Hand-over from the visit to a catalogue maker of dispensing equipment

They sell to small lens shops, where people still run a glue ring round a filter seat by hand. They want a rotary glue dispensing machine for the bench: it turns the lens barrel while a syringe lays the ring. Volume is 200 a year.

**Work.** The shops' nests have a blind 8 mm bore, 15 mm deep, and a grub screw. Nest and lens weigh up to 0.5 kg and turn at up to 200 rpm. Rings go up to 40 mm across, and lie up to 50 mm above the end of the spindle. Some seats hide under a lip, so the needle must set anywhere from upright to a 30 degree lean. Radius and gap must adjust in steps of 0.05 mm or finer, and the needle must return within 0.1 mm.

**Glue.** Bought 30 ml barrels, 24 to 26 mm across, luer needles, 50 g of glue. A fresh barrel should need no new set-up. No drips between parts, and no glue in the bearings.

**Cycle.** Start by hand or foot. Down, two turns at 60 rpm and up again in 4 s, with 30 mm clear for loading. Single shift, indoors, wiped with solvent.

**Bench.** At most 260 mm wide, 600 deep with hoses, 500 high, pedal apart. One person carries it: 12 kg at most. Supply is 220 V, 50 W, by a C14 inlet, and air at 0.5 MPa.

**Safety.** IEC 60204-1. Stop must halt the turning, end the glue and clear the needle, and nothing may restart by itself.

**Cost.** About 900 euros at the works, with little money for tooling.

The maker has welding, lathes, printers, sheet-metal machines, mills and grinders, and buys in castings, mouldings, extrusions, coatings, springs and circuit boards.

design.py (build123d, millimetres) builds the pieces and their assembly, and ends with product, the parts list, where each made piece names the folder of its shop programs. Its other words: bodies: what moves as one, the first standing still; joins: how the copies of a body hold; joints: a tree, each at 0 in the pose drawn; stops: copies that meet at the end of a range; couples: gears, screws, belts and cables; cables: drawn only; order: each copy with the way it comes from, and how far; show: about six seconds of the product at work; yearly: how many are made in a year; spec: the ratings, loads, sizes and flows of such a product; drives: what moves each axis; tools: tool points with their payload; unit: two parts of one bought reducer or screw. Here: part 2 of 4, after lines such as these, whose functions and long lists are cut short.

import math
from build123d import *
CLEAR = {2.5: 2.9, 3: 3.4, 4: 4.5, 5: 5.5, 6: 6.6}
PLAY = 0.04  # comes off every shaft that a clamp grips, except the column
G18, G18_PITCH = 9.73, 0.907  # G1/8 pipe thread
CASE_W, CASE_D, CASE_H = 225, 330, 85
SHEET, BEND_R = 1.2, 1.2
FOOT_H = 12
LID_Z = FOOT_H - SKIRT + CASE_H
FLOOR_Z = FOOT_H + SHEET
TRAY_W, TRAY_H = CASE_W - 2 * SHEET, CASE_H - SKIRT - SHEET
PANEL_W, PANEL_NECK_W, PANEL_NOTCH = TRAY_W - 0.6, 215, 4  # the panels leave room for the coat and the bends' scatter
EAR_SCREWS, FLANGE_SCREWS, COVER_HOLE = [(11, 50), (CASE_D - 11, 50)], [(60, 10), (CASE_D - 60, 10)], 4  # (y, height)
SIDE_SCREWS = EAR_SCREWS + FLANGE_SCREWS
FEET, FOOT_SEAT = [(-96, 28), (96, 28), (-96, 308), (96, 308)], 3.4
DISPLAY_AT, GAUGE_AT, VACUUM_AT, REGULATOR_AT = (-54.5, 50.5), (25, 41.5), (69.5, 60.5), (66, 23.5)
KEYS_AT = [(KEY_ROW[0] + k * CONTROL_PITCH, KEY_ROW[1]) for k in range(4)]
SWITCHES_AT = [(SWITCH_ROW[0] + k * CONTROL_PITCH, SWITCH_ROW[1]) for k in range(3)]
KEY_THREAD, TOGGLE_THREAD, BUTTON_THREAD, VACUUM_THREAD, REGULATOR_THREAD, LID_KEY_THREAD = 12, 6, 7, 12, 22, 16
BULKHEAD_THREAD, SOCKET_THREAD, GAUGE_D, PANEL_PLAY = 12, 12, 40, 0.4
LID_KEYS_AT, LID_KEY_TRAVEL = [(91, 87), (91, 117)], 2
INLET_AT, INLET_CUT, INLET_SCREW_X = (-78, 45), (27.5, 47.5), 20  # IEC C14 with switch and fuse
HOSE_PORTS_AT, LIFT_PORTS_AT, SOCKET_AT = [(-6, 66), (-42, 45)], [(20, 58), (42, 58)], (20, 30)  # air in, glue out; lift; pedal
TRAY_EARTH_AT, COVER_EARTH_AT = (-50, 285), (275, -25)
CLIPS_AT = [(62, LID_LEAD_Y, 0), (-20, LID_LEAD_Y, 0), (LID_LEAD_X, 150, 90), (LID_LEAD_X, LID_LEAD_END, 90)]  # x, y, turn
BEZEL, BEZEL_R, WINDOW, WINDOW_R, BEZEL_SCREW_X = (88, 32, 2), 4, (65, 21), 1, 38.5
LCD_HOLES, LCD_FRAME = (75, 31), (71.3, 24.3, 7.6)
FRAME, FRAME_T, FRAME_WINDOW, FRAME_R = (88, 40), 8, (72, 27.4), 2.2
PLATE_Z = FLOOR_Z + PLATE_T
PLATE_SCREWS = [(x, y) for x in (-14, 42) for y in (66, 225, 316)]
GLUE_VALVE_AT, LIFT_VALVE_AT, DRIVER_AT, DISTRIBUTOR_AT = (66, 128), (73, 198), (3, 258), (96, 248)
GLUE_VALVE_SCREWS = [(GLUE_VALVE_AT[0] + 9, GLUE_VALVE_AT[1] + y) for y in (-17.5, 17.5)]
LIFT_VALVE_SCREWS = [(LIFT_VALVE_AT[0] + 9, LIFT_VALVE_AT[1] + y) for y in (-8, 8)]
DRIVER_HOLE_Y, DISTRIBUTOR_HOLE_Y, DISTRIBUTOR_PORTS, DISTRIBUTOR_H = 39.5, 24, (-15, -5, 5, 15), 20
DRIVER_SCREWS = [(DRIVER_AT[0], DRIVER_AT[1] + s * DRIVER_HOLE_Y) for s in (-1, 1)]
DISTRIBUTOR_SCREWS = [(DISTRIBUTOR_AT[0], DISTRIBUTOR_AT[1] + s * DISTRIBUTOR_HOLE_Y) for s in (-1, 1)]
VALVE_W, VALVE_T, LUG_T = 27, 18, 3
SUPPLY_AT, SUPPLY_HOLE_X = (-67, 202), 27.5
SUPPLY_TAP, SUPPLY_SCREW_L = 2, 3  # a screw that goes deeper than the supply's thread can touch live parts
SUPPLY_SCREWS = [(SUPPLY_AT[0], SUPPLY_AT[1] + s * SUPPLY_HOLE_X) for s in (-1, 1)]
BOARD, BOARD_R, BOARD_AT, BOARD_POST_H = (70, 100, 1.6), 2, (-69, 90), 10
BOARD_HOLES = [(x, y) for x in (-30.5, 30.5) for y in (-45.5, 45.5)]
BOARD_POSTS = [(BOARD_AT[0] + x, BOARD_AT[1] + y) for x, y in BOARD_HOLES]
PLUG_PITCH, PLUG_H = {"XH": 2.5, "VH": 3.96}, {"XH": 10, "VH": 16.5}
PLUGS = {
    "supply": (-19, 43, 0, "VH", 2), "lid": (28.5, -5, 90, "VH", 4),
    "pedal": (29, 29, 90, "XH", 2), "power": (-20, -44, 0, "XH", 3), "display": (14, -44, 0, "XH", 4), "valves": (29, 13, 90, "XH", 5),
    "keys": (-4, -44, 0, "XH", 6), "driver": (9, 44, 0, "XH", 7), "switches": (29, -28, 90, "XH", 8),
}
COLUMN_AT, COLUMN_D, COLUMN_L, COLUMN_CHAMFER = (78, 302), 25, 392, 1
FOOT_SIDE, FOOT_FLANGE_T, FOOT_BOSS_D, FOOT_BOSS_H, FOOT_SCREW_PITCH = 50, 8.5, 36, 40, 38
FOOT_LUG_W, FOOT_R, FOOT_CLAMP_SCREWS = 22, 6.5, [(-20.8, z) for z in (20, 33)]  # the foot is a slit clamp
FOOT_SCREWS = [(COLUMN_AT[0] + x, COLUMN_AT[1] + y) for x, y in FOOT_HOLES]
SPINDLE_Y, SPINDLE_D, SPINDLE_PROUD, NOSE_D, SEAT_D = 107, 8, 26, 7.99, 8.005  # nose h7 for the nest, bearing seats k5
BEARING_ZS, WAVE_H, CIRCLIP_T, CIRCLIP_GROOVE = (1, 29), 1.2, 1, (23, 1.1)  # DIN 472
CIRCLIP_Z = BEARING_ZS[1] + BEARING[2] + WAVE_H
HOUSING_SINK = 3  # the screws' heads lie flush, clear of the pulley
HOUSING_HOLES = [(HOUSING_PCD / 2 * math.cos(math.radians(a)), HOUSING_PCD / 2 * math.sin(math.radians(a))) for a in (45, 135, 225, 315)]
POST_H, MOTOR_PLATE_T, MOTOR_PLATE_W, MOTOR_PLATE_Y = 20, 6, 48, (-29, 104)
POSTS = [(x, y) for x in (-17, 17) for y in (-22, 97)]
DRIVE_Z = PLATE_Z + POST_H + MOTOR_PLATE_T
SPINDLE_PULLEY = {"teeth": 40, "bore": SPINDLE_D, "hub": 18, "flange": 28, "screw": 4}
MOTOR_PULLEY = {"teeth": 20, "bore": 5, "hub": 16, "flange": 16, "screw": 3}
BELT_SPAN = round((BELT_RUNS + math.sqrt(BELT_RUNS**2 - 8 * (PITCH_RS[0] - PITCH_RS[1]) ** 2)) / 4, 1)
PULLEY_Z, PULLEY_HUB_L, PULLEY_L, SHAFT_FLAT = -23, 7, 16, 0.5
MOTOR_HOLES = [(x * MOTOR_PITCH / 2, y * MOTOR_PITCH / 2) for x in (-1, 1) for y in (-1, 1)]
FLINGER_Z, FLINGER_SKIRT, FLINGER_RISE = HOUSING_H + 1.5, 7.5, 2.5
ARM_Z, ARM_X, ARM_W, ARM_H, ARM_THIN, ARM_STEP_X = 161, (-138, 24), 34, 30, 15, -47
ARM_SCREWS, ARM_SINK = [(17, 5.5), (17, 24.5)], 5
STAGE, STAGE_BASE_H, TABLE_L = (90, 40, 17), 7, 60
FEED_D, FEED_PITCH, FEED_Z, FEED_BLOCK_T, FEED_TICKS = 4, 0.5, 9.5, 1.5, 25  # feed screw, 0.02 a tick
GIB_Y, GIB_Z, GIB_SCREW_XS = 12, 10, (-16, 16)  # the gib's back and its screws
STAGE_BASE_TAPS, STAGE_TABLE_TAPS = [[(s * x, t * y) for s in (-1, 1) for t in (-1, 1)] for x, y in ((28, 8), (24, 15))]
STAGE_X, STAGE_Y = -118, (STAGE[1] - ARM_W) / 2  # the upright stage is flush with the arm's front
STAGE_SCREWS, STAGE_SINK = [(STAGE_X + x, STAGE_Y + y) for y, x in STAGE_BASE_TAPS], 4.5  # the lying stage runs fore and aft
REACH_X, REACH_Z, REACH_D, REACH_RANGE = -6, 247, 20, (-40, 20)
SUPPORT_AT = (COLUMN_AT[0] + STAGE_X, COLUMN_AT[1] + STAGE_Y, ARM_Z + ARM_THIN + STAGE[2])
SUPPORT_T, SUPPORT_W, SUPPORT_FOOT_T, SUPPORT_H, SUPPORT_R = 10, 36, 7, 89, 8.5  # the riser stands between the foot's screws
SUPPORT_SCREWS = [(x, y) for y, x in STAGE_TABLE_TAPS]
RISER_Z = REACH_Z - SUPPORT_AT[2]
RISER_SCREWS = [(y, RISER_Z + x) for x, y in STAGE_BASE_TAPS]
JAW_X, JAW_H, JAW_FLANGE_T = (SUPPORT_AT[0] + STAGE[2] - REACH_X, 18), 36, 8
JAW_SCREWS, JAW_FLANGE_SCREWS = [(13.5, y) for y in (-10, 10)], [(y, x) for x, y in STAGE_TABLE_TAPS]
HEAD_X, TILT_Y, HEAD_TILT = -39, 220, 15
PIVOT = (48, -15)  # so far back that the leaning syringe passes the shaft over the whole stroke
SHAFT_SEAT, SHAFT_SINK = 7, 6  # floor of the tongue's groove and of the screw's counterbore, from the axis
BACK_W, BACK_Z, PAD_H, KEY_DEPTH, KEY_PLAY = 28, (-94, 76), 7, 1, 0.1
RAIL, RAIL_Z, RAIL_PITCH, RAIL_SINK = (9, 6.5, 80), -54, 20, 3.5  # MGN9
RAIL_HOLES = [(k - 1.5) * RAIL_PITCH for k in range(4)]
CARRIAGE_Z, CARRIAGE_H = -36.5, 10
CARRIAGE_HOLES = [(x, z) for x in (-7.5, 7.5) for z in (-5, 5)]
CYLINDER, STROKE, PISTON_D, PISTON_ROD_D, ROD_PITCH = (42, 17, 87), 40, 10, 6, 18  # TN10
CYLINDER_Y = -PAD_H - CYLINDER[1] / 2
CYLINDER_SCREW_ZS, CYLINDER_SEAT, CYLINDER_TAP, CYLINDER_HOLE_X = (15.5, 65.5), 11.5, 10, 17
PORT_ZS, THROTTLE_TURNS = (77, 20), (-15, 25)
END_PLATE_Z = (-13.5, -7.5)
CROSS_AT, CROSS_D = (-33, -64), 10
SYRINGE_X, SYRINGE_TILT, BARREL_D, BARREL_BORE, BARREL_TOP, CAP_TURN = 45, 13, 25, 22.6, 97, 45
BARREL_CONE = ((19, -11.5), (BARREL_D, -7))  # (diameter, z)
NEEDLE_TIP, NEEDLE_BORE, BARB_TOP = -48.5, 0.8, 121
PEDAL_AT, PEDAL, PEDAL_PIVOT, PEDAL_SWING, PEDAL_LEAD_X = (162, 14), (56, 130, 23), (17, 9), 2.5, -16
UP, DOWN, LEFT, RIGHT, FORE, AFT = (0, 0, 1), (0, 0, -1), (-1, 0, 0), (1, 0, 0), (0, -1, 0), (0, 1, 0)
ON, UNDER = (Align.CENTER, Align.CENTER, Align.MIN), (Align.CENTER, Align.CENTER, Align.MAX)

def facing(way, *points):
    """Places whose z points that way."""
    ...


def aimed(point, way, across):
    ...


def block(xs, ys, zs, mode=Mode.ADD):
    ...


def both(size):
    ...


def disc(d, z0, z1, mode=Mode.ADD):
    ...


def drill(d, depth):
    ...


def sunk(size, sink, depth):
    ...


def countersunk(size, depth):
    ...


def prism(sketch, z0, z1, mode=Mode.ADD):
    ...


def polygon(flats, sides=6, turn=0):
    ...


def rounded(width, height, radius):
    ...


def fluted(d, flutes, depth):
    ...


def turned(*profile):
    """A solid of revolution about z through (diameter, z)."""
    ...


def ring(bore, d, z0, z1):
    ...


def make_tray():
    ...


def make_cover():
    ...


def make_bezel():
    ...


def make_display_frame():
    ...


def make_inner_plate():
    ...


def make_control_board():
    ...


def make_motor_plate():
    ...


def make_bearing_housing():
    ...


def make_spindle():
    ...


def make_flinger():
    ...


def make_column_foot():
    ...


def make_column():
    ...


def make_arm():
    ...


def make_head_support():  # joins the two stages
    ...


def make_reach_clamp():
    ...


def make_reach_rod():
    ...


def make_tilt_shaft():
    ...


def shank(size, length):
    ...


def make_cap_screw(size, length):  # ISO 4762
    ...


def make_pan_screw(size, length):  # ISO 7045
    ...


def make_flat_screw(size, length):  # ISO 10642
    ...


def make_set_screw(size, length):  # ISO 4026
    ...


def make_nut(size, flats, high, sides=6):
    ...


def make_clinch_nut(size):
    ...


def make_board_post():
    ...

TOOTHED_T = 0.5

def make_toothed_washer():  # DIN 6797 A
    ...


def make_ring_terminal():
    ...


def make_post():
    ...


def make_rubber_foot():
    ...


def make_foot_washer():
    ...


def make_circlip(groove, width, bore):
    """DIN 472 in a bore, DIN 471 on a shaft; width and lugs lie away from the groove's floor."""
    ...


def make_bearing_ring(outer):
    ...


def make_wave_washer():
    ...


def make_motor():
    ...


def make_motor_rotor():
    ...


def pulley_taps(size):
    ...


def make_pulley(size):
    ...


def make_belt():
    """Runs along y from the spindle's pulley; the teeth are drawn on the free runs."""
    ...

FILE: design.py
# ---------------------------------------------------------------- bought pieces: head


def make_cylinder():
    wide, thick, long = CYLINDER
    front = CYLINDER_Y - thick / 2
    with BuildPart() as body:
        block(both(wide), (front, -PAD_H), (0, long))
        chamfer(body.edges().filter_by(Axis.Z), 0.4)
        block(both(8), (front, front + 2.5), (0, long), Mode.SUBTRACT)
        block((wide / 2 - 2, wide), (CYLINDER_Y - 3.5, CYLINDER_Y + 2.5), (0, long), Mode.SUBTRACT)  # sensor groove
        with Locations(*facing(FORE, *[(0, front, z) for z in CYLINDER_SCREW_ZS])):
            sunk(3, thick - CYLINDER_SEAT, thick)
        with Locations(*facing(FORE, *[(s * CYLINDER_HOLE_X, front, 41) for s in (-1, 1)])):
            sunk(3, 3.3, thick)
        with Locations(*[(x, CYLINDER_Y) for x in both(ROD_PITCH)]):
            disc(PISTON_ROD_D + 0.06, 0, 18, Mode.SUBTRACT)
            disc(8, 18, 24, Mode.SUBTRACT)
            disc(PISTON_D, 24, 80, Mode.SUBTRACT)
            disc(11, long - 1.5, long, Mode.SUBTRACT)
        with Locations(*facing(LEFT, *[(-wide / 2, CYLINDER_Y, z) for z in PORT_ZS])):
            drill(5, 5)
            drill(2, (wide + ROD_PITCH) / 2)
    return body.part


END_THREAD, END_TAPS = 5, [(x, CYLINDER_Y, END_PLATE_Z[1]) for x in (0, *both(ROD_PITCH))]


def make_piston_rods():
    with BuildPart() as rods:
        with Locations(*[(x, CYLINDER_Y) for x in both(ROD_PITCH)]):
            disc(PISTON_ROD_D, END_PLATE_Z[1], 70)
            disc(4, END_PLATE_Z[1] - END_THREAD, END_PLATE_Z[1])
            disc(PISTON_D - 0.06, 24 + STROKE, 75)
    return rods.part


def make_end_plate():
    with BuildPart() as plate:
        block(both(41), (CYLINDER_Y - 8, CYLINDER_Y + 8), END_PLATE_Z)
        with Locations(*[(s * CYLINDER_HOLE_X, CYLINDER_Y) for s in (-1, 1)]):
            Hole(3 / 2)
        with Locations(*END_TAPS):
            Hole(4 / 2)
        with Locations(*facing(FORE, *[(x, CYLINDER_Y - 8, sum(END_PLATE_Z) / 2) for x in both(26.5)])):
            drill(2.5, 2)
    return plate.part


def make_stop_screw():
    with BuildPart() as screw:
        prism(polygon(7), 0, 2.4)
        disc(4, -END_THREAD, 4)
        prism(polygon(6, turn=30), 3.6, -END_PLATE_Z[1])
    return screw.part


def make_throttle():
    """Along z from the cylinder's face: stud, lock nut and knob."""
    with BuildPart() as throttle:
        add(shank(5, 3.5))
        prism(polygon(8), 0, 2)
        disc(5, 0, 12)
        prism(polygon(7.5), 12, 16)
        disc(3, 16, 21)
        prism(fluted(6.6, 14, 0.3), 16.5, 19.3)
        prism(fluted(5.8, 14, 0.3), 20.5, 25)
    return throttle.part


THROTTLE_H, THROTTLE_REACH = 7, 20


def make_throttle_elbow():
    with BuildPart() as elbow:
        disc(9.6, 2, 12)
        with Locations(*facing(RIGHT, (0, 0, THROTTLE_H))):
            disc(9, 0, THROTTLE_REACH - 2)
            disc(7.5, 0, THROTTLE_REACH)
            disc(4.1, 7, THROTTLE_REACH, Mode.SUBTRACT)
        Hole(5 / 2)
    return elbow.part


def rail_section(play):
    half, high = RAIL[0] / 2 + play, RAIL[1]
    side = [(half, 0), (half, -0.45 * high), (half - 0.8, -0.58 * high), (half - 0.8, -0.68 * high), (half, -0.8 * high), (half, -high - play)]
    with BuildSketch() as section:
        Polygon(*side, *[(-x, y) for x, y in side[::-1]], align=None)
    return section.sketch


def make_rail():
    with BuildPart() as rail:
        prism(rail_section(0), *both(RAIL[2]))
        with Locations(*facing(FORE, *[(0, -RAIL[1], z) for z in RAIL_HOLES])):
            sunk(3, RAIL_SINK, RAIL[1])
    return rail.part


def make_carriage():
    with BuildPart() as carriage:
        block(both(20), (-CARRIAGE_H, -2), both(18.9))
        block(both(19.4), (0.4 - CARRIAGE_H, -2), both(28.9))
        prism(rail_section(0.05), *both(30), Mode.SUBTRACT)
        with Locations(*facing(FORE, *[(x, -CARRIAGE_H, z) for x, z in CARRIAGE_HOLES])):
            drill(3, 3)
    return carriage.part


def dovetail(play):
    with BuildSketch(Plane.YZ) as section:
        Polygon((-7, STAGE_BASE_H), (7, STAGE_BASE_H), (10 + 0.6 * play, STAGE_BASE_H + 5 + play), (-10 - 0.6 * play, STAGE_BASE_H + 5 + play), align=None)
    return section.sketch


GIB_TAPS = facing(AFT, *[(x, STAGE[1] / 2, GIB_Z) for x in (*GIB_SCREW_XS, 0)])  # two set screws take up the play, a thumb screw locks
FEED, FEED_L = aimed((-STAGE[0] / 2 - FEED_BLOCK_T, 0, FEED_Z), LEFT, UP), STAGE[0] + 2 * FEED_BLOCK_T


def make_stage_base():
    with BuildPart() as base:
        block(both(STAGE[0]), both(STAGE[1]), (0, STAGE_BASE_H))
        extrude(dovetail(0), amount=STAGE[0] / 2, both=True)
        block(both(STAGE[0]), both(8), (FEED_Z - 3.5, STAGE[2]), Mode.SUBTRACT)
        for side in (-1, 1):  # bearing blocks of the feed screw, which end the travel
            block((side * STAGE[0] / 2, side * (STAGE[0] / 2 + FEED_BLOCK_T)), both(16), (3, STAGE[2] - 2))
        with Locations(FEED):
            drill(FEED_D + PLAY, FEED_L)
        with Locations(*facing(DOWN, *STAGE_BASE_TAPS)):
            drill(4, 6.5)
    return base.part


def make_stage_table():
    with BuildPart() as table:
        block(both(TABLE_L), both(STAGE[1]), (STAGE_BASE_H, STAGE[2]))
        extrude(dovetail(0.2), amount=STAGE[0] / 2, both=True, mode=Mode.SUBTRACT)
        block(both(TABLE_L), (0, GIB_Y + 0.3), (STAGE_BASE_H, STAGE_BASE_H + 5.2), Mode.SUBTRACT)  # the gib's room
        with Locations(*GIB_TAPS):
            drill(3, STAGE[1] / 2 - GIB_Y)
        block(both(8), both(7), (FEED_Z - 3, STAGE[2]))  # the feed nut
        with Locations(FEED):
            drill(FEED_D, FEED_L)
        with Locations(*[(x, y, STAGE[2]) for x, y in STAGE_TABLE_TAPS]):
            drill(4, 8)
    return table.part


def make_stage_gib():
    with BuildPart() as gib:
        block(both(TABLE_L), (0, GIB_Y), (STAGE_BASE_H, STAGE_BASE_H + 5))
        extrude(dovetail(0), amount=STAGE[0] / 2, both=True, mode=Mode.SUBTRACT)
    return gib.part


def make_stage_lock():
    with BuildPart() as screw:
        prism(fluted(8, 16, 0.3), 0, 7)
        add(shank(3, 10))
    return screw.part


def make_stage_knob():
    with BuildPart() as knob:
        prism(fluted(10, FEED_TICKS, 0.15), 0, 4)  # the dial
        prism(fluted(12, 24, 0.3), 4, 14)
        disc(FEED_D, -FEED_L, 0)
        disc(6, -FEED_BLOCK_T - 2, -FEED_BLOCK_T - PLAY)  # thrust collar
    return knob.part


def make_barrel():
    with BuildPart() as barrel:
        add(turned((2, -24), (4, -24), (4, -15), (8, -15), (8, -22.5), (10.5, -22.5), (10.5, -14.5), *BARREL_CONE, (BARREL_D, BARREL_TOP),
                   (BARREL_BORE, BARREL_TOP), (BARREL_BORE, -6.5), (17.5, -10.3), (2, -13.5)))  # luer lock, ISO 80369-7
        with BuildSketch(Plane.XY.offset(BARREL_TOP)):
            Ellipse(22, 15.5)
            Circle(BARREL_BORE / 2, mode=Mode.SUBTRACT)
        extrude(amount=-2)
    return barrel.part


def make_barrel_piston():
    return turned((0, -9), (BARREL_BORE, -4), (BARREL_BORE, 8), (20.6, 8), (20.6, -3), (0, -7.5))


def make_needle_hub():
    with BuildPart() as hub:
        add(turned((4, -17), (7.6, -17), (7.6, -18), (6.6, -18), (6.4, -24), (3.2, -36), (1.1, -36), (1.1, -28), (4, -25)))
        for plane in (Plane.XZ, Plane.YZ):  # four grip ribs
            with BuildSketch(plane):
                for side in (-1, 1):
                    Polygon(*[(side * r, z) for r, z in ((2.6, -23), (3.5, -23), (2.3, -34.5), (1.4, -34.5))][::side], align=None)
            extrude(amount=0.4, both=True)
    return hub.part


def make_needle():
    return ring(NEEDLE_BORE, 1.1, NEEDLE_TIP, -28)


def make_cap():
    top = BARREL_TOP + 2.5
    with BuildPart() as cap:
        with BuildSketch(Plane.XY.offset(BARREL_TOP)):
            Ellipse(24, 14.5)
        extrude(amount=top - BARREL_TOP)
        for side in (-1, 1):  # bayonet claws, each with a grip rib
            prism(Pos(side * 20.5, 0) * rounded(7, 12, 1.5), BARREL_TOP - 6.5, top + 2)
            prism(Pos(side * 24, 0) * rounded(7, 4.5, 1), BARREL_TOP - 8.5, top - 1)
        disc(44.6, BARREL_TOP - 2.05, BARREL_TOP, Mode.SUBTRACT)
        barbs = [p for z in (110, 113.5, 117) for p in ((4, z), (5, z))]
        add(turned((2, BARB_TOP), (2, 93), (15, 93), (15, 79), (21, 79), (22.2, 80), (22.2, 83), (19.4, 83), (19.4, 85.4), (22.2, 85.4), (22.2, top),
                   (11, top), (10.5, 106), (8, 108), (4, 108), *barbs, (3.6, BARB_TOP)))
        Hole(1)
    return cap.part


def make_cap_seal():
    with BuildPart() as seal:
        Torus((BARREL_BORE + 19.4) / 4, 0.9)
    return seal.part


# ---------------------------------------------------------------- bought pieces: controls. z = 0 is the panel's outside.


def solder_tags(pitch, z, count=2):
    with GridLocations(pitch, 0, count, 1):
        block(both(0.6), both(2.4), (z - TAG_L, z))


KEY_BACK, LID_KEY_BACK, TOGGLE_BACK, BUTTON_BACK, TAG_PITCH, TAG_L = 16, 26, 11, 12, 4.7, 4


def make_key():
    with BuildPart() as key:
        with BuildSketch():
            RectangleRounded(15, 15, 0.8)
        extrude(amount=3.5, taper=12)
        disc(KEY_THREAD, -8, 0)
        disc(10.5, -KEY_BACK, 0)
        block(both(10.2), both(10.2), (1, 4), Mode.SUBTRACT)
        solder_tags(TAG_PITCH, -KEY_BACK)
    return key.part


def make_key_cap():
    with BuildPart() as cap:
        block(both(10), both(10), (1, 6.5))
        fillet(cap.edges().filter_by(Axis.Z) + cap.edges().group_by(Axis.Z)[-1], 0.6)
    return cap.part


def make_lid_key():
    with BuildPart() as key:
        block(both(25), both(19), (0, 7.5))
        block(both(22.2), both(19), (6, 8), Mode.SUBTRACT)
        block(both(22.2), both(16.6), (3.5 - LID_KEY_TRAVEL, 8), Mode.SUBTRACT)
        disc(LID_KEY_THREAD, -12, 0)
        disc(14.5, -LID_KEY_BACK, 0)
        disc(6.1, -8, 2, Mode.SUBTRACT)
        disc(9, -8, -3, Mode.SUBTRACT)
        solder_tags(TAG_PITCH, -LID_KEY_BACK)
    return key.part


def make_lid_key_cap():
    with BuildPart() as cap:
        block(both(22), both(16.4), (3.5, 10))
        fillet(cap.edges().group_by(Axis.Z)[-1], 0.8)
        disc(6, -3, 4)
        disc(8.5, -4.5, -3)
    return cap.part


TOGGLE_THROW = 12.5


def make_toggle():
    with BuildPart() as toggle:
        disc(TOGGLE_THREAD, -SHEET, 7.5)
        disc(4, 4.5, 7.5, Mode.SUBTRACT)
        block(both(7.9), both(13.2), (-TOGGLE_BACK, -SHEET))
        with Locations(Rot(0, 0, 90)):
            solder_tags(TAG_PITCH, -TOGGLE_BACK, 3)
        with Locations(Pos(0, 0, 4.5) * Rot(-TOGGLE_THROW, 0, 0)):  # the lever
            Cone(1.2, 1.5, 12.5, align=ON)
            Sphere(1.7)
            with Locations((0, 0, 12.4)):
                Sphere(1.55)
    return toggle.part


def make_glue_button():
    with BuildPart() as button:
        disc(BUTTON_THREAD, -SHEET, 6.5)
        disc(9.5, -BUTTON_BACK, -SHEET)
        solder_tags(TAG_PITCH, -BUTTON_BACK)
    return button.part


def make_glue_button_cap():
    return turned((0, 6.5), (6, 6.5), (6, 10.5), (5, 11), (0, 11))


GAUGE_BACK, GAUGE_STEM, GAUGE_STUD_X, DIAL_Z, GAUGE_CLAMP_Z = 22, 30, 13, -4.5, -24
DIAL_D, GLASS_Z = 37, (1.5, 2.5)


def make_gauge():
    with BuildPart() as gauge:
        add(turned((0, DIAL_Z - 0.5), (DIAL_D, DIAL_Z - 0.5), (DIAL_D, GLASS_Z[1]), (36, GLASS_Z[1]), (36, 3), (38.5, 4), (42.5, 4), (44, 2), (47, 1.5), (48, 0), (GAUGE_D, 0), (GAUGE_D, -GAUGE_BACK), (0, -GAUGE_BACK)))
        disc(1.5, DIAL_Z - 0.5, DIAL_Z + 2)  # the pointer's arbor
        prism(polygon(11), -GAUGE_STEM, -GAUGE_BACK)
        disc(5, -GAUGE_STEM, 5 - GAUGE_STEM, Mode.SUBTRACT)
        with GridLocations(2 * GAUGE_STUD_X, 0, 2, 1):
            disc(3, -GAUGE_STEM, -GAUGE_BACK)
    return gauge.part


def make_gauge_dial():
    with BuildPart() as dial:
        disc(DIAL_D, DIAL_Z - 0.5, DIAL_Z)
        Hole(1.5)
        with BuildSketch(Plane.XY.offset(DIAL_Z)):
            with PolarLocations(13, 11, -45, 270, endpoint=True):
                Rectangle(3, 0.45)
            with PolarLocations(13.75, 10, -31.5, 243, endpoint=True):
                Rectangle(1.5, 0.3)
        extrude(amount=-0.3, mode=Mode.SUBTRACT)
        with Locations((-3.7, -11.5), (3.7, -11.5)):
            disc(2.8, DIAL_Z, DIAL_Z + 0.8)
    return dial.part


def make_gauge_pointer():
    with BuildPart() as pointer:
        disc(4.6, DIAL_Z, DIAL_Z + 2)
        with BuildSketch(Plane.XY.offset(DIAL_Z + 1.2)):
            Polygon((-1.3, -9), (1.3, -9), (0.3, 15), (-0.3, 15), align=None, rotation=24)
        extrude(amount=0.4)
        Hole(1.5 / 2)
    return pointer.part


def make_gauge_spacer():
    return ring(35.5, DIAL_D, DIAL_Z, GLASS_Z[0])


def make_gauge_glass():
    return turned((0, GLASS_Z[0]), (DIAL_D, GLASS_Z[0]), (DIAL_D, GLASS_Z[1]), (0, GLASS_Z[1]))


def make_gauge_clamp():
    with BuildPart() as clamp:
        block(both(47), both(16), (GAUGE_CLAMP_Z - 1, -SHEET))
        block(both(45), both(16), (GAUGE_CLAMP_Z, 0), Mode.SUBTRACT)
        Hole(13.2 / 2)
        with GridLocations(2 * GAUGE_STUD_X, 0, 2, 1):
            Hole(CLEAR[3] / 2)
    return clamp.part


REGULATOR_W, REGULATOR_PORT_Z, REGULATOR_BACK = 25, -17, 30


def make_regulator():
    with BuildPart() as regulator:
        prism(rounded(REGULATOR_W, REGULATOR_W, 3), -REGULATOR_BACK, -SHEET)
        disc(REGULATOR_THREAD, -SHEET, 7)
        with Locations(*facing(LEFT, (-REGULATOR_W / 2, 0, REGULATOR_PORT_Z)), *facing(RIGHT, (REGULATOR_W / 2, 0, REGULATOR_PORT_Z)), *facing(DOWN, (0, 0, -REGULATOR_BACK))):
            drill(5, 5)
    return regulator.part


def make_regulator_knob():
    with BuildPart() as knob:
        prism(fluted(19.4, 12, 0.5), 7, 27)
        add(turned((0, 7), (19.6, 7), (19.2, 26), (17.5, 27), (0, 27)), mode=Mode.INTERSECT)
    return knob.part


VACUUM_W, VACUUM_BACK, VACUUM_PORT_Z, VENTURI_BACK, VENTURI_PORT_Z = 14, 26, -16, 54, -38


def make_vacuum_valve():
    with BuildPart() as valve:
        block(both(VACUUM_W), both(VACUUM_W), (-VACUUM_BACK, -SHEET))
        add(turned((0, -SHEET), (VACUUM_THREAD, -SHEET), (VACUUM_THREAD, 7), (10.5, 8), (8, 8), (8, 11), (5, 11), (5, 17), (0, 17)))
        prism(fluted(10, 24, 0.25), 14, 16.3)
        prism(fluted(10.6, 28, 0.25), 17, 29)
        add(turned((0, 29), (10, 29), (9, 30), (0, 30)))
        with Locations(*facing(LEFT, (-VACUUM_W / 2, 0, VACUUM_PORT_Z))):
            drill(5, 5)
        disc(G18, -VACUUM_BACK, 7 - VACUUM_BACK, Mode.SUBTRACT)
    return valve.part


def make_venturi():
    with BuildPart() as venturi:
        block(both(VACUUM_W), both(VACUUM_W), (-VENTURI_BACK, -VACUUM_BACK))
        disc(G18, -VACUUM_BACK, 6 - VACUUM_BACK)
        disc(G18, -VENTURI_BACK, 7 - VENTURI_BACK, Mode.SUBTRACT)
        Hole(0.5)
        with Locations(*facing(FORE, (0, -VACUUM_W / 2, VENTURI_PORT_Z))):
            drill(5, 5)
            drill(2, VACUUM_W / 2)
    return venturi.part


DISPLAY_PLUG = (-29, 7, -12)


def make_display_board():
    """16 x 2 module with its I2C adapter; z = 0 is the board's front."""
    with BuildPart() as board:
        block(both(80), both(36), (-1.6, 0))
        with GridLocations(*LCD_HOLES, 2, 2):
            Hole(2.5 / 2)
        block((-33, 7), (14, 16.5), (-4.1, -1.6))
        block((-33, 8), (-2, 17), (-5.7, -4.1))
        block((-9, -2.5), (3, 9.5), (-10.5, -5.7))
        with Locations(DISPLAY_PLUG):  # four-way plug
            Box(6, 10, 6.3, align=ON)
    return board.part


def make_display_glass():
    with BuildPart() as glass:
        Box(*LCD_FRAME, align=ON)
        block(both(64.5), both(16), (LCD_FRAME[2] - 0.5, LCD_FRAME[2]), Mode.SUBTRACT)
    return glass.part


# ---------------------------------------------------------------- bought pieces: electrics and air


INLET_BACK, INLET_TAG_L = 32, 8
INLET_PINS, INLET_SWITCH_TAGS = [(-7, -15.5), (7, -15.5), (0, -11.5)], [(x, y) for y in (10.5, 17.5) for x in (-4, 4)]  # L, N, earth; in, out


def make_inlet():
    with BuildPart() as inlet:
        prism(rounded(31, 51.5, 2), 0, 3)
        prism(rounded(2 * INLET_SCREW_X + 10, 10, 4.9), 0, 3)
        prism(rounded(INLET_CUT[0] - 0.4, INLET_CUT[1] - 0.4, 2.3), INLET_TAG_L - INLET_BACK, 0)
        with BuildSketch(Plane.XY.offset(3)):
            Polygon((-12.3, -21.8), (12.3, -21.8), (12.3, -10.2), (7.3, -5.2), (-7.3, -5.2), (-12.3, -10.2), align=None)
        extrude(amount=-16.5, mode=Mode.SUBTRACT)
        with Locations(*INLET_PINS):
            block(both(2), both(4), (-14, 1.5))
        with Locations(*INLET_PINS, *INLET_SWITCH_TAGS):
            block(both(0.8), both(4.8), (-INLET_BACK, INLET_TAG_L - INLET_BACK))
        block(both(17.6), (7.7, 20.3), (3, 5.5))  # the switch
        block(both(23), both(7), (3, 3.6))  # the fuse drawer
        with Locations(*[(s * INLET_SCREW_X, 0, 3) for s in (-1, 1)]):
            countersunk(3, 3)
    return inlet.part


RECEPTACLE_L = 16


def make_receptacle():
    """From the root of the tag, which it covers whole."""
    with BuildPart() as sleeve:
        block(both(4), both(6.6), (0, RECEPTACLE_L))
        block(both(0.75), both(4.8), (0, INLET_TAG_L), Mode.SUBTRACT)  # its springs grip the 0.8 tag
        disc(2.3, INLET_TAG_L, RECEPTACLE_L, Mode.SUBTRACT)
    return sleeve.part


SUPPLY_TERMINALS, SUPPLY_TERMINAL_X, SUPPLY_TERMINAL_Z = [33 - 9.5 * k for k in range(5)], 41, 19.5  # L, N, earth, 0 V, 24 V


def make_supply():
    with BuildPart() as supply:
        block((-49.5, 32.5), both(82), (0, 30))
        block(both(99), both(82), (0, 1.5))
        block((32.5, 48), (-10.5, 38.5), (0, SUPPLY_TERMINAL_Z - 2.5))
        with Locations(*[(SUPPLY_TERMINAL_X, y) for y in SUPPLY_TERMINALS]):
            disc(6.5, 0, SUPPLY_TERMINAL_Z)
        with Locations((0, SUPPLY_TERMINALS[2])), GridLocations(0, 9.5, 1, 6):
            block((32.5, 48), both(1.5), (0, 25))
        with Locations((-8.5, 0, 30)), GridLocations(9, 9, 8, 8):
            drill(5, 1)
        with Locations(*facing(DOWN, *[(s * SUPPLY_HOLE_X, 0, 0) for s in (-1, 1)])):
            drill(3, SUPPLY_TAP)
    return supply.part


def make_terminal_cover():
    """Clips on the barriers; the wires come in under its skirt."""
    with BuildPart() as cover:
        block((32.5, 49), (-10.5, 38.5), (25, 26))
        block((48, 49), (-10.5, 38.5), (SUPPLY_TERMINAL_Z, 26))
    return cover.part


DRIVER_H, DRIVER_PLUGS = 26, {"signals": (-20, -20), "power": (-20, 2), "motor": (-20, 20)}


def make_driver():
    with BuildPart() as driver:
        block(both(55), both(86), (0, LUG_T))
        block((-13, 27.5), both(72), (0, 20.5))
        block((-27.5, -13), both(72), (0, 9))
        for (x, y), ways in zip(DRIVER_PLUGS.values(), (4, 2, 4)):  # keyed terminal plugs
            block((x - 5, x + 5), [y + v for v in both(3.81 * ways + 1)], (9, DRIVER_H))
        with GridLocations(0, 2 * DRIVER_HOLE_Y, 1, 2):
            Hole(CLEAR[3] / 2)
    return driver.part


def make_plug(series, ways):
    """A JST socket with its plug in it."""
    long, high = (ways - 1) * PLUG_PITCH[series], PLUG_H[series]
    with BuildPart() as plug:
        if series == "XH":
            block(both(long + 4.9), (-3.4, 2.35), (0, 7))
            block(both(long + 3.2), (-2.3, 1.8), (7, high))
        else:
            block(both(long + 3.9), (-4.8, 2), (0, high))
            block(both(long + 1.5), (2, 3.7), (0, high - 4))  # the latch
        with GridLocations(PLUG_PITCH[series], 0, ways, 1):
            block(both(1.9), both(1.9), (high - 2, high), Mode.SUBTRACT)
    return plug.part


CLIP_SIDE, CLIP_GAP = 16, (1.5, 3.5)


def make_cable_clip():
    """Hangs under z = 0; the wires run along x."""
    with BuildPart() as clip:
        prism(rounded(CLIP_SIDE, CLIP_SIDE, 1.5), -CLIP_GAP[0], 0)
        block(both(10), both(11), (-CLIP_GAP[1] - 1.2, 0))
        block(both(CLIP_SIDE), both(8.4), (-CLIP_GAP[1], -CLIP_GAP[0]), Mode.SUBTRACT)
    return clip.part


LIFT_VALVE = {"long": 60, "outlets": (-9.5, 9.5), "inlets": (0, -16, 16), "holes": [(-8, -9), (8, -9)]}
GLUE_VALVE = {"long": 44, "outlets": (0,), "inlets": (-8, 8), "holes": [(-17.5, 9), (17.5, 9)]}


def valve_ports(valve):
    return [*[aimed((x, VALVE_W / 2, VALVE_T / 2), AFT, UP) for x in valve["outlets"]], *[aimed((x, -VALVE_W / 2, VALVE_T / 2), FORE, UP) for x in valve["inlets"]]]


def make_valve(valve):
    with BuildPart() as body:
        block(both(valve["long"]), both(VALVE_W), (0, VALVE_T))
        fillet(body.edges().filter_by(Axis.X), 1)
        with Locations(*valve["holes"]):
            Hole(3.3 / 2)
        with Locations(*valve_ports(valve)):
            drill(G18, 8)
    return body.part


COIL_L, COIL_GLAND_Y = 38, 27.5


def make_valve_coil(valve):
    end = valve["long"] / 2
    with BuildPart() as coil:
        block((end, end + COIL_L), both(VALVE_W - 1), (0.3, VALVE_T - 0.3))
        block((end + 13, end + COIL_L), (0, 38.5), (1, VALVE_T - 1))  # DIN form C plug
        with Locations(*facing(RIGHT, (end + COIL_L, COIL_GLAND_Y, VALVE_T / 2))):
            disc(13, 0, 8)
            disc(4.2, 2, 8, Mode.SUBTRACT)
        with Locations(*facing(RIGHT, (end + COIL_L, 0, VALVE_T / 2))):
            disc(12, 0, 4)
    return coil.part


VALVE_ELBOW, SMALL_ELBOW = {"thread": G18, "stud": 6, "flats": 12, "high": 11.5, "reach": 17}, {"thread": 5, "stud": 3.5, "flats": 8, "high": 8.5, "reach": 15}


def make_elbow(size):
    with BuildPart() as elbow:
        disc(size["thread"], -size["stud"], 0)
        prism(polygon(size["flats"]), 0, 3)
        disc(9.4, 3, size["high"] + 4.7)
        disc(2.5, -size["stud"], size["high"] + 1.5, Mode.SUBTRACT)
        with Locations(*facing(RIGHT, (0, 0, size["high"]))):
            disc(9, 2, size["reach"] - 2)
            disc(7.5, 2, size["reach"])
            disc(4.1, 5, size["reach"], Mode.SUBTRACT)
            disc(2, 0, 5, Mode.SUBTRACT)
    return elbow.part


def make_silencer():
    with BuildPart() as silencer:
        disc(G18, -6, 0)
        prism(polygon(12), 0, 4)
        add(turned((0, 4), (10.5, 4), (7, 15), (0, 15)))
        disc(5, -6, 10, Mode.SUBTRACT)
    return silencer.part


TEE_W, TEE_L, CHECK_L, EXHAUST_BORE = 14, 20, 22, 4
TEE_BRANCH, TEE_END = aimed((TEE_W / 2, 0, 8.5), RIGHT, UP), aimed((0, 0, TEE_L), UP, FORE)


def make_exhaust_tee():
    with BuildPart() as tee:
        block(both(TEE_W), both(TEE_W), (0, TEE_L))
        disc(G18, -6, 0)
        Hole(EXHAUST_BORE / 2)
        with Locations(TEE_BRANCH):
            drill(G18, 5.5)
        with Locations(TEE_END):
            drill(5, 5)
    return tee.part


def make_check_valve():
    """Opens toward +z; its poppet is left out."""
    with BuildPart() as valve:
        prism(polygon(13), 0, CHECK_L)
        disc(G18, -5, 0)
        Hole(EXHAUST_BORE / 2)
        disc(G18, CHECK_L - 7, CHECK_L, Mode.SUBTRACT)
    return valve.part


BULKHEAD_OUT, BULKHEAD_IN = 11, 16


def make_bulkhead(tube):
    with BuildPart() as union:
        disc(BULKHEAD_THREAD, 2 - BULKHEAD_IN, BULKHEAD_OUT - 2)
        prism(polygon(14), 0, 4)
        disc(9.5, -BULKHEAD_IN, BULKHEAD_OUT)
        Hole(2.5 / 2)
        disc(tube + 0.1, 0, BULKHEAD_OUT, Mode.SUBTRACT)
        disc(4.1, -BULKHEAD_IN, -4, Mode.SUBTRACT)
    return union.part


def make_distributor():
    with BuildPart() as distributor:
        prism(rounded(10, 2 * DISTRIBUTOR_HOLE_Y + 7, 3), 0, LUG_T)
        block(both(10), both(36), (0, 10))
        with Locations(*[(0, y) for y in DISTRIBUTOR_PORTS]):
            disc(9.4, 0, DISTRIBUTOR_H)
            disc(4.1, 5, DISTRIBUTOR_H, Mode.SUBTRACT)
        block(both(3), both(32), (4, 7), Mode.SUBTRACT)
        with GridLocations(0, 2 * DISTRIBUTOR_HOLE_Y, 1, 2):
            Hole(CLEAR[3] / 2)
    return distributor.part


SOCKET_BACK, PEDAL_PLUG_L = 7.7, 34


def make_pedal_socket():  # GX12
    with BuildPart() as socket:
        add(turned((0, -SOCKET_BACK), (12, -SOCKET_BACK), (12, -3.2), (15, -3.2), (15, -SHEET), (SOCKET_THREAD, -SHEET), (SOCKET_THREAD, 8.3), (9.6, 8.3), (9.6, 0), (0, 0)))
        solder_tags(TAG_PITCH, -SOCKET_BACK)
    return socket.part


def make_pedal_plug():
    return turned((0, 0.5), (9.3, 0.5), (9.3, 8.3), (SOCKET_THREAD, 8.3), (SOCKET_THREAD, 3), (15, 3), (15, 12), (13, 12), (13, 26), (9, 29), (9, PEDAL_PLUG_L), (4.1, PEDAL_PLUG_L), (4.1, 28), (0, 28))


# ---------------------------------------------------------------- bought pieces: pedal

PEDAL_RIDGE, PEDAL_HEEL, PEDAL_TOE, PEDAL_SKIRT, PEDAL_WALL = 70, 15, 22, 6, 1.8


def pedal_shell(inset):
    wide, long, high = PEDAL
    with BuildPart() as shell:
        with BuildSketch(Plane.YZ):
            Polygon((0, PEDAL_SKIRT - inset), (long, PEDAL_SKIRT - inset), (long, PEDAL_TOE - inset), (PEDAL_RIDGE, high - inset), (0, PEDAL_HEEL - inset), align=None)
        extrude(amount=wide, both=True)
        prism(Pos(0, long / 2) * rounded(wide - 2 * inset, long - 2 * inset, 7 - inset), 0, high, Mode.INTERSECT)
        if not inset:
            fillet([e for e in shell.edges() if e.bounding_box().min.Z > PEDAL_HEEL - 1 and abs(e.center().Y - PEDAL_RIDGE) > 1], 2.5)
    return shell.part


def make_treadle():
    wide, long, high = PEDAL
    slope, fall = math.atan2(high - PEDAL_HEEL, PEDAL_RIDGE), math.atan2(PEDAL_TOE - high, long - PEDAL_RIDGE)
    with BuildPart() as treadle:
        add(pedal_shell(0))
        add(pedal_shell(PEDAL_WALL), mode=Mode.SUBTRACT)
        with BuildSketch(Plane(Pos(0, PEDAL_RIDGE, high - 0.3) * Rot(math.degrees(slope), 0, 0))):
            with Locations((0, -34)), GridLocations(4.4, 0, 11, 1):
                SlotOverall(61, 1.9, rotation=90)
        extrude(amount=1.1)
        with BuildSketch(Plane(Pos(0, PEDAL_RIDGE, high - 0.3) * Rot(math.degrees(fall), 0, 0))):
            with Locations((0, 38)), GridLocations(0, 4.3, 1, 9):
                SlotOverall(wide - 9, 1.6)
        extrude(amount=1)
        with Locations(*facing(FORE, (0, 0, PEDAL_SKIRT + 1)), *facing(AFT, (PEDAL_LEAD_X, long, PEDAL_SKIRT + 1))):  # notches for the lead
            drill(9, 4)
        with Locations(*facing(RIGHT, (wide / 2, *PEDAL_PIVOT))):
            drill(3.1, wide)
    return treadle.part


def make_pedal_base():
    wide, long, high = PEDAL
    rest = PEDAL_TOE - PEDAL_WALL - (long - 12 - PEDAL_PIVOT[0]) * math.sin(math.radians(PEDAL_SWING))
    with BuildPart() as base:
        prism(Pos(0, long / 2) * rounded(wide - 2 * PEDAL_WALL - 0.4, long - 2 * PEDAL_WALL - 2, 6), 0, PEDAL_PIVOT[1] + 3)
        with Locations((0, PEDAL_WALL + 1)):  # the nib under the heel
            disc(3.5, 0, 1.5)
        block(both(20), (long - 40, long - 12), (0, rest + 0.2))  # the switch that the treadle presses
        with Locations(*facing(RIGHT, (wide / 2, *PEDAL_PIVOT))):
            drill(3, wide)
    return base.part


def make_pedal_pin():
    end = PEDAL[0] / 2 + 0.1
    half = [(0, end + 1.8), (3.5, end + 1.4), (5.5, end), (3, end)]
    return turned(*half, *[(d, -z) for d, z in half[::-1]])


# ---------------------------------------------------------------- places


def front(at):
    return aimed((at[0], 0, FOOT_H + at[1]), FORE, RIGHT)


def rear(at):
    return aimed((at[0], CASE_D, FOOT_H + at[1]), AFT, LEFT)


def lying(points, z, way=UP):
    return facing(way, *[(x, y, z) for x, y in points])


BEHIND = Pos(0, 0, -SHEET) * Rot(180, 0, 0)  # on the back of a panel
DRIVE = Pos(0, SPINDLE_Y, DRIVE_Z)
MOTOR = DRIVE * Pos(0, BELT_SPAN, 0) * Rot(0, 180, 0)
ARM = Pos(*COLUMN_AT, ARM_Z)
FOOT = Pos(*COLUMN_AT, PLATE_Z)
SUPPORT = Pos(*SUPPORT_AT)
STAGES = [ARM * Pos(STAGE_X, STAGE_Y, ARM_THIN) * Rot(0, 0, 90), SUPPORT * aimed((0, 0, RISER_Z), RIGHT, DOWN)]
JAWS = Pos(REACH_X, SUPPORT_AT[1], REACH_Z)
TILT = Pos(HEAD_X, TILT_Y, REACH_Z)
HEAD = TILT * Rot(-HEAD_TILT, 0, 0) * Pos(0, -PIVOT[0], -PIVOT[1])
SYRINGE = HEAD * Pos(SYRINGE_X, *CROSS_AT) * Rot(-SYRINGE_TILT, 0, 0)
THROTTLES = [HEAD * aimed((-CYLINDER[0] / 2, CYLINDER_Y, z), LEFT, (0, math.cos(math.radians(a)), math.sin(math.radians(a)))) for z, a in zip(PORT_ZS, THROTTLE_TURNS)]

DISPLAY = front(DISPLAY_AT) * Pos(0, 0, -SHEET - FRAME_T)
TOGGLES = [front(at) * Rot(0, 0, turn) for at, turn in zip(SWITCHES_AT, (0, 180))]
LEVERS = [place * Rot(-TOGGLE_THROW, 0, 0) for place in TOGGLES]
LID_KEYS = [Pos(*at, LID_Z) for at in LID_KEYS_AT]
BOARD_PLACE = Pos(*BOARD_AT, FOOT_H + BOARD_POST_H)
PLUG_PLACES = {name: BOARD_PLACE * Pos(x, y, BOARD[2]) * Rot(0, 0, turn) for name, (x, y, turn, *kind) in PLUGS.items()}
SUPPLY = Pos(*SUPPLY_AT, FLOOR_Z) * Rot(0, 0, 90)
DRIVER, DISTRIBUTOR = Pos(*DRIVER_AT, PLATE_Z), Pos(*DISTRIBUTOR_AT, PLATE_Z)
LIFT_VALVE_PLACE, GLUE_VALVE_PLACE = Pos(*LIFT_VALVE_AT, PLATE_Z) * Rot(0, 0, 90), Pos(*GLUE_VALVE_AT, PLATE_Z) * Rot(0, 0, -90)
LIFT_PORTS, GLUE_PORTS = [LIFT_VALVE_PLACE * p for p in valve_ports(LIFT_VALVE)], [GLUE_VALVE_PLACE * p for p in valve_ports(GLUE_VALVE)]
CHECK_VALVE = GLUE_PORTS[2] * TEE_BRANCH
INLET_TAGS = [rear(INLET_AT) * aimed((x, y, INLET_TAG_L - INLET_BACK), DOWN, RIGHT) for x, y in INLET_PINS + INLET_SWITCH_TAGS]
GAUGE_RUN = (GAUGE_AT[0] - REGULATOR_AT[0], GAUGE_AT[1] - REGULATOR_AT[1], 0)
SMALL_ELBOWS = {
    "regulator in": front(REGULATOR_AT) * aimed((REGULATOR_W / 2, 0, REGULATOR_PORT_Z), RIGHT, AFT),
    "regulator out": front(REGULATOR_AT) * aimed((-REGULATOR_W / 2, 0, REGULATOR_PORT_Z), LEFT, DOWN),
    "regulator gauge": front(REGULATOR_AT) * aimed((0, 0, -REGULATOR_BACK), DOWN, GAUGE_RUN),
    "vacuum in": front(VACUUM_AT) * aimed((-VACUUM_W / 2, 0, VACUUM_PORT_Z), LEFT, DOWN),
    "vacuum out": front(VACUUM_AT) * aimed((0, -VACUUM_W / 2, VENTURI_PORT_Z), FORE, DOWN),
    "gauge": front(GAUGE_AT) * aimed((0, 0, -GAUGE_STEM), DOWN, [-v for v in GAUGE_RUN]),
    "suck-back": GLUE_PORTS[2] * TEE_END,
}
SIDES = [aimed((s * CASE_W / 2, y, FOOT_H + height), (s, 0, 0), UP) for s in (-1, 1) for y, height in SIDE_SCREWS]
SIDE_NUTS = [
    aimed((s * width / 2, y, FOOT_H + height), (s, 0, 0), UP) * BEHIND
    for s in (-1, 1) for width, screws in ((PANEL_W, EAR_SCREWS), (TRAY_W, FLANGE_SCREWS)) for y, height in screws]
EARTHS = [aimed((*TRAY_EARTH_AT, FOOT_H), UP, LEFT), aimed((-CASE_W / 2, COVER_EARTH_AT[0], LID_Z + COVER_EARTH_AT[1]), RIGHT, FORE)]
NUT_M4_H, RING_T = 3.2, 0.75
ON_WASHER = Pos(0, 0, SHEET + TOOTHED_T)
TERMINALS = [  # inlet, supply, and both ends of the cover's lead
    EARTHS[0] * ON_WASHER, EARTHS[0] * ON_WASHER * Pos(0, 0, RING_T + NUT_M4_H) * Rot(0, 0, -90),
    EARTHS[1] * ON_WASHER * Pos(0, 0, NUT_M4_H), EARTHS[0] * ON_WASHER * Pos(0, 0, 2 * RING_T + NUT_M4_H) * Rot(0, 0, 90)]
EARTH_NUTS = [*[TERMINALS[k] * Pos(0, 0, RING_T) for k in (0, 3, 2)], EARTHS[1] * ON_WASHER]  # the inlet's earth lies lowest, under a nut of its own
PULLEYS = [DRIVE * Pos(0, y, PULLEY_Z) for y in (0, BELT_SPAN)]
PEDAL_PLACE = Pos(*PEDAL_AT, 0)


def pulley_screws(pulley, size, length):
    """The first bears on the shaft's flat, the second on its round."""
    return [pulley * place * Pos(0, 0, (size["bore"] - size["hub"]) / 2 - flat + length) for place, flat in zip(pulley_taps(size), (SHAFT_FLAT, 0))]


def on_gib(stage, tap_at, length):
    return stage * tap_at * Pos(0, 0, GIB_Y - STAGE[1] / 2 + length)


if __name__ == "__main__":
    m3x6, m3x10, m3x12, m4x12, m4x16 = make_pan_screw(3, 6), make_cap_screw(3, 10), make_cap_screw(3, 12), make_cap_screw(4, 12), make_cap_screw(4, 16)
    nut_m3, nut_m4, nut_m12, key, key_cap = make_nut(3, 5.5, 2.4), make_nut(4, 7, NUT_M4_H), make_nut(12, 14, 2.5), make_key(), make_key_cap()
    assembly = Compound(children=[
        Pos(0, 0, FOOT_H) * make_tray(),  # Tray-1
        Pos(0, 0, LID_Z) * make_cover(),  # Cover-1
        *[p * make_clinch_nut(3) for p in SIDE_NUTS],  # Side nut
        *[p * m3x6 for p in SIDES],  # Cover screw
        *[Pos(x, y, LID_Z - SHEET) * Rot(0, 0, turn) * make_cable_clip() for x, y, turn in CLIPS_AT],  # Cable clip
        *[p * make_clinch_nut(4) for p in lying(FEET[:3], FLOOR_Z)],  # Foot nut
        *[p * make_rubber_foot() for p in lying(FEET, FOOT_H)],  # Rubber foot
        *[p * make_foot_washer() for p in lying(FEET, FOOT_H)],  # Foot washer
        *[p * make_pan_screw(4, 10) for p in lying(FEET, FOOT_H - FOOT_SEAT, DOWN)],  # Foot screw
        *[p * Rot(180, 0, 0) * make_pan_screw(4, 12) for p in EARTHS],  # Earth screw
        *[p * Pos(0, 0, SHEET) * make_toothed_washer() for p in EARTHS],  # Toothed washer
        *[p * nut_m4 for p in EARTH_NUTS],  # Earth nut
        *[p * make_ring_terminal() for p in TERMINALS],  # Ring terminal

        Pos(0, 0, FLOOR_Z) * make_inner_plate(),  # Inner plate-1
        *[p * make_pan_screw(4, 8) for p in lying(PLATE_SCREWS, FOOT_H, DOWN)],  # Plate screw
        FOOT * make_column_foot(),  # Column foot-1
        *[p * make_cap_screw(6, 16) for p in lying(FOOT_SCREWS, PLATE_Z + FOOT_FLANGE_T)],  # Column foot screw
        FOOT * make_column(),  # Column-1
        *[FOOT * p * make_cap_screw(4, 20) for p in facing(RIGHT, *[(FOOT_LUG_W / 2, *at) for at in FOOT_CLAMP_SCREWS])],  # Column screw

        *[DRIVE * p * make_post() for p in lying(POSTS, -MOTOR_PLATE_T - POST_H)],  # Drive post
        DRIVE * make_motor_plate(),  # Motor plate-1
        *[DRIVE * p * m4x12 for p in lying(POSTS, 0)],  # Post screw
        DRIVE * make_bearing_housing(),  # Bearing housing-1
        *[DRIVE * p * m3x10 for p in lying(HOUSING_HOLES, HOUSING_SINK - MOTOR_PLATE_T, DOWN)],  # Housing screw
        DRIVE * make_spindle(),  # Spindle-1
        *[DRIVE * Pos(0, 0, z) * make_bearing_ring(False) for z in BEARING_ZS],  # Bearing inner ring
        *[DRIVE * Pos(0, 0, z) * make_bearing_ring(True) for z in BEARING_ZS],  # Bearing outer ring
        DRIVE * Pos(0, 0, CIRCLIP_Z - WAVE_H) * make_wave_washer(),  # Wave washer-1
        DRIVE * Pos(0, 0, CIRCLIP_Z) * make_circlip(CIRCLIP_GROOVE[0], 2.5, True),  # Bore circlip-1
        DRIVE * Pos(0, 0, FLINGER_Z) * make_flinger(),  # Flinger-1
        MOTOR * make_motor(),  # Motor-1
        MOTOR * make_motor_rotor(),  # Motor rotor-1
        *[MOTOR * p * m3x10 for p in lying(MOTOR_HOLES, MOTOR_PLATE_T)],  # Motor screw
        PULLEYS[0] * make_pulley(SPINDLE_PULLEY),  # Spindle pulley-1
        PULLEYS[1] * make_pulley(MOTOR_PULLEY),  # Motor pulley-1
        *[p * make_set_screw(4, 5) for p in pulley_screws(PULLEYS[0], SPINDLE_PULLEY, 5)],  # Spindle pulley screw
        *[p * make_set_screw(3, 5) for p in pulley_screws(PULLEYS[1], MOTOR_PULLEY, 5)],  # Motor pulley screw
        DRIVE * Pos(0, 0, PULLEY_Z + (PULLEY_HUB_L + PULLEY_L) / 2) * make_belt(),  # Belt-1

        LIFT_VALVE_PLACE * make_valve(LIFT_VALVE),  # Lift valve-1
        LIFT_VALVE_PLACE * make_valve_coil(LIFT_VALVE),  # Lift valve coil-1
        GLUE_VALVE_PLACE * make_valve(GLUE_VALVE),  # Glue valve-1
        GLUE_VALVE_PLACE * make_valve_coil(GLUE_VALVE),  # Glue valve coil-1
        *[p * make_cap_screw(3, 25) for p in lying(LIFT_VALVE_SCREWS + GLUE_VALVE_SCREWS, PLATE_Z + VALVE_T)],  # Valve screw
        *[p * make_elbow(VALVE_ELBOW) for p in LIFT_PORTS[:3] + GLUE_PORTS[:2]],  # Valve elbow
        GLUE_PORTS[2] * make_exhaust_tee(),  # Exhaust tee-1
        CHECK_VALVE * make_check_valve(),  # Check valve-1
        *[p * make_silencer() for p in (*LIFT_PORTS[3:], front(VACUUM_AT) * aimed((0, 0, -VENTURI_BACK), DOWN, RIGHT), CHECK_VALVE * Pos(0, 0, CHECK_L))],  # Silencer
        DISTRIBUTOR * make_distributor(),  # Air distributor-1
        DRIVER * make_driver(),  # Stepper driver-1
        *[p * m3x10 for p in lying(DRIVER_SCREWS + DISTRIBUTOR_SCREWS, PLATE_Z + LUG_T)],  # Lug screw
        SUPPLY * make_supply(),  # Power supply-1
        SUPPLY * make_terminal_cover(),  # Terminal cover-1
        *[p * make_pan_screw(3, SUPPLY_SCREW_L) for p in lying(SUPPLY_SCREWS, FOOT_H, DOWN)],  # Supply screw
        *[p * make_board_post() for p in lying(BOARD_POSTS, FOOT_H)],  # Board post
        BOARD_PLACE * make_control_board(),  # Control board-1
        *[BOARD_PLACE * p * m3x6 for p in lying(BOARD_HOLES, BOARD[2])],  # Board screw
        PLUG_PLACES["supply"] * make_plug(*PLUGS["supply"][3:]),  # Supply plug-1
        PLUG_PLACES["lid"] * make_plug(*PLUGS["lid"][3:]),  # Lid plug-1
        PLUG_PLACES["pedal"] * make_plug(*PLUGS["pedal"][3:]),  # Two-way plug-1
        PLUG_PLACES["power"] * make_plug(*PLUGS["power"][3:]),  # Three-way plug-1
        PLUG_PLACES["display"] * make_plug(*PLUGS["display"][3:]),  # Four-way plug-1
        PLUG_PLACES["valves"] * make_plug(*PLUGS["valves"][3:]),  # Five-way plug-1
        PLUG_PLACES["keys"] * make_plug(*PLUGS["keys"][3:]),  # Six-way plug-1
        PLUG_PLACES["driver"] * make_plug(*PLUGS["driver"][3:]),  # Seven-way plug-1
        PLUG_PLACES["switches"] * make_plug(*PLUGS["switches"][3:]),  # Eight-way plug-1

        front(DISPLAY_AT) * make_bezel(),  # Bezel-1
        *[front(DISPLAY_AT) * Pos(s * BEZEL_SCREW_X, 0, BEZEL[2]) * make_pan_screw(2.5, 10) for s in (-1, 1)],  # Bezel screw
        DISPLAY * make_display_frame(),  # Display frame-1
        DISPLAY * make_display_board(),  # Display board-1
        DISPLAY * make_display_glass(),  # Display glass-1
        *[DISPLAY * p * make_pan_screw(2, 6) for p in lying([(x, y) for x in both(LCD_HOLES[0]) for y in both(LCD_HOLES[1])], -1.6, DOWN)],  # Display screw
        front(KEYS_AT[0]) * key,  # Power key-1
        front(KEYS_AT[0]) * key_cap,  # Power key cap-1
        *[front(at) * key for at in KEYS_AT[1:]],  # Menu key
        *[front(at) * key_cap for at in KEYS_AT[1:]],  # Menu key cap
        *[front(at) * BEHIND * nut_m12 for at in KEYS_AT],  # Key nut
        *[p * make_toggle() for p in TOGGLES],  # Toggle switch
        *[front(at) * Rot(0, 0, 30) * make_nut(TOGGLE_THREAD, 8, 2) for at in SWITCHES_AT[:2]],  # Toggle nut
        front(SWITCHES_AT[2]) * make_glue_button(),  # Glue button-1
        front(SWITCHES_AT[2]) * make_glue_button_cap(),  # Glue button cap-1
        front(SWITCHES_AT[2]) * make_nut(BUTTON_THREAD, 10, 2),  # Glue button nut-1
        front(GAUGE_AT) * make_gauge(),  # Gauge-1
        front(GAUGE_AT) * make_gauge_dial(),  # Gauge dial-1
        front(GAUGE_AT) * make_gauge_pointer(),  # Gauge pointer-1
        front(GAUGE_AT) * make_gauge_spacer(),  # Gauge spacer-1
        front(GAUGE_AT) * make_gauge_glass(),  # Gauge glass-1
        front(GAUGE_AT) * make_gauge_clamp(),  # Gauge clamp-1
        *[front(GAUGE_AT) * p * nut_m3 for p in lying([(s * GAUGE_STUD_X, 0) for s in (-1, 1)], GAUGE_CLAMP_Z - 1, DOWN)],  # Gauge nut
        front(REGULATOR_AT) * make_regulator(),  # Regulator-1
        front(REGULATOR_AT) * make_regulator_knob(),  # Regulator knob-1
        front(REGULATOR_AT) * Rot(0, 0, 10) * make_nut(REGULATOR_THREAD, 26, 4.5, 8),  # Regulator nut-1
        front(VACUUM_AT) * make_vacuum_valve(),  # Vacuum valve-1
        front(VACUUM_AT) * Rot(0, 0, 28) * make_nut(VACUUM_THREAD, 16, 3),  # Vacuum valve nut-1
        front(VACUUM_AT) * make_venturi(),  # Venturi-1
        *[p * make_elbow(SMALL_ELBOW) for p in SMALL_ELBOWS.values()],  # Small elbow
        LID_KEYS[0] * make_lid_key(),  # Start key-1
        LID_KEYS[0] * make_lid_key_cap(),  # Start key cap-1
        LID_KEYS[1] * make_lid_key(),  # Stop key-1
        LID_KEYS[1] * make_lid_key_cap(),  # Stop key cap-1
        *[p * BEHIND * make_nut(LID_KEY_THREAD, 19, 4, 8) for p in LID_KEYS],  # Lid key nut

        rear(INLET_AT) * make_inlet(),  # Mains inlet-1
        *[rear(INLET_AT) * Pos(s * INLET_SCREW_X, 0, 3) * make_flat_screw(3, 8) for s in (-1, 1)],  # Inlet screw
        *[rear(INLET_AT) * Pos(s * INLET_SCREW_X, 0, 0) * BEHIND * nut_m3 for s in (-1, 1)],  # Inlet nut
        *[p * make_receptacle() for p in INLET_TAGS],  # Tag receptacle
        *[rear(at) * make_bulkhead(6) for at in HOSE_PORTS_AT],  # Hose bulkhead
        *[rear(at) * make_bulkhead(4) for at in LIFT_PORTS_AT],  # Lift bulkhead
        *[rear(at) * BEHIND * nut_m12 for at in HOSE_PORTS_AT + LIFT_PORTS_AT],  # Bulkhead nut
        rear(SOCKET_AT) * make_pedal_socket(),  # Pedal socket-1
        rear(SOCKET_AT) * nut_m12,  # Socket nut-1
        rear(SOCKET_AT) * make_pedal_plug(),  # Pedal plug-1
        PEDAL_PLACE * make_pedal_base(),  # Pedal base-1
        PEDAL_PLACE * make_treadle(),  # Pedal treadle-1
        PEDAL_PLACE * aimed((0, *PEDAL_PIVOT), RIGHT, UP) * make_pedal_pin(),  # Pedal pin-1

        ARM * make_arm(),  # Arm-1
        *[ARM * p * make_cap_screw(4, 25) for p in facing(FORE, *[(x, ARM_SINK - ARM_W / 2, z) for x, z in ARM_SCREWS])],  # Arm screw
        *[p * make_stage_base() for p in STAGES],  # Stage base
        *[p * make_stage_table() for p in STAGES],  # Stage table
        *[p * FEED * make_stage_knob() for p in STAGES],  # Stage knob
        *[p * make_stage_gib() for p in STAGES],  # Stage gib
        *[on_gib(p, at, 8) * make_set_screw(3, 8) for p in STAGES for at in GIB_TAPS[:2]],  # Stage gib screw
        *[on_gib(p, GIB_TAPS[2], 10) * make_stage_lock() for p in STAGES],  # Stage lock
        *[ARM * p * m4x16 for p in lying(STAGE_SCREWS, STAGE_SINK, DOWN)],  # Stage screw
        SUPPORT * make_head_support(),  # Head support-1
        *[SUPPORT * p * make_flat_screw(4, 14) for p in lying(SUPPORT_SCREWS, SUPPORT_FOOT_T)],  # Support screw
        *[SUPPORT * p * m4x16 for p in facing(LEFT, *[(-SUPPORT_T, *at) for at in RISER_SCREWS])],  # Riser screw
        JAWS * make_reach_clamp(),  # Reach clamp-1
        *[JAWS * p * make_cap_screw(4, 14) for p in facing(RIGHT, *[(JAW_X[0] + JAW_FLANGE_T, *at) for at in JAW_FLANGE_SCREWS])],  # Reach clamp screw
        *[JAWS * p * make_cap_screw(4, 30) for p in lying(JAW_SCREWS, JAW_H / 2)],  # Reach lock screw
        JAWS * Pos(0, 0, JAW_H / 2) * make_cap_screw(5, 10),  # Key screw-1
        aimed((REACH_X, TILT_Y + SHAFT_SEAT, REACH_Z), AFT, RIGHT) * make_reach_rod(),  # Reach rod-1
        TILT * Rot(0, 90, 0) * make_tilt_shaft(),  # Tilt shaft-1
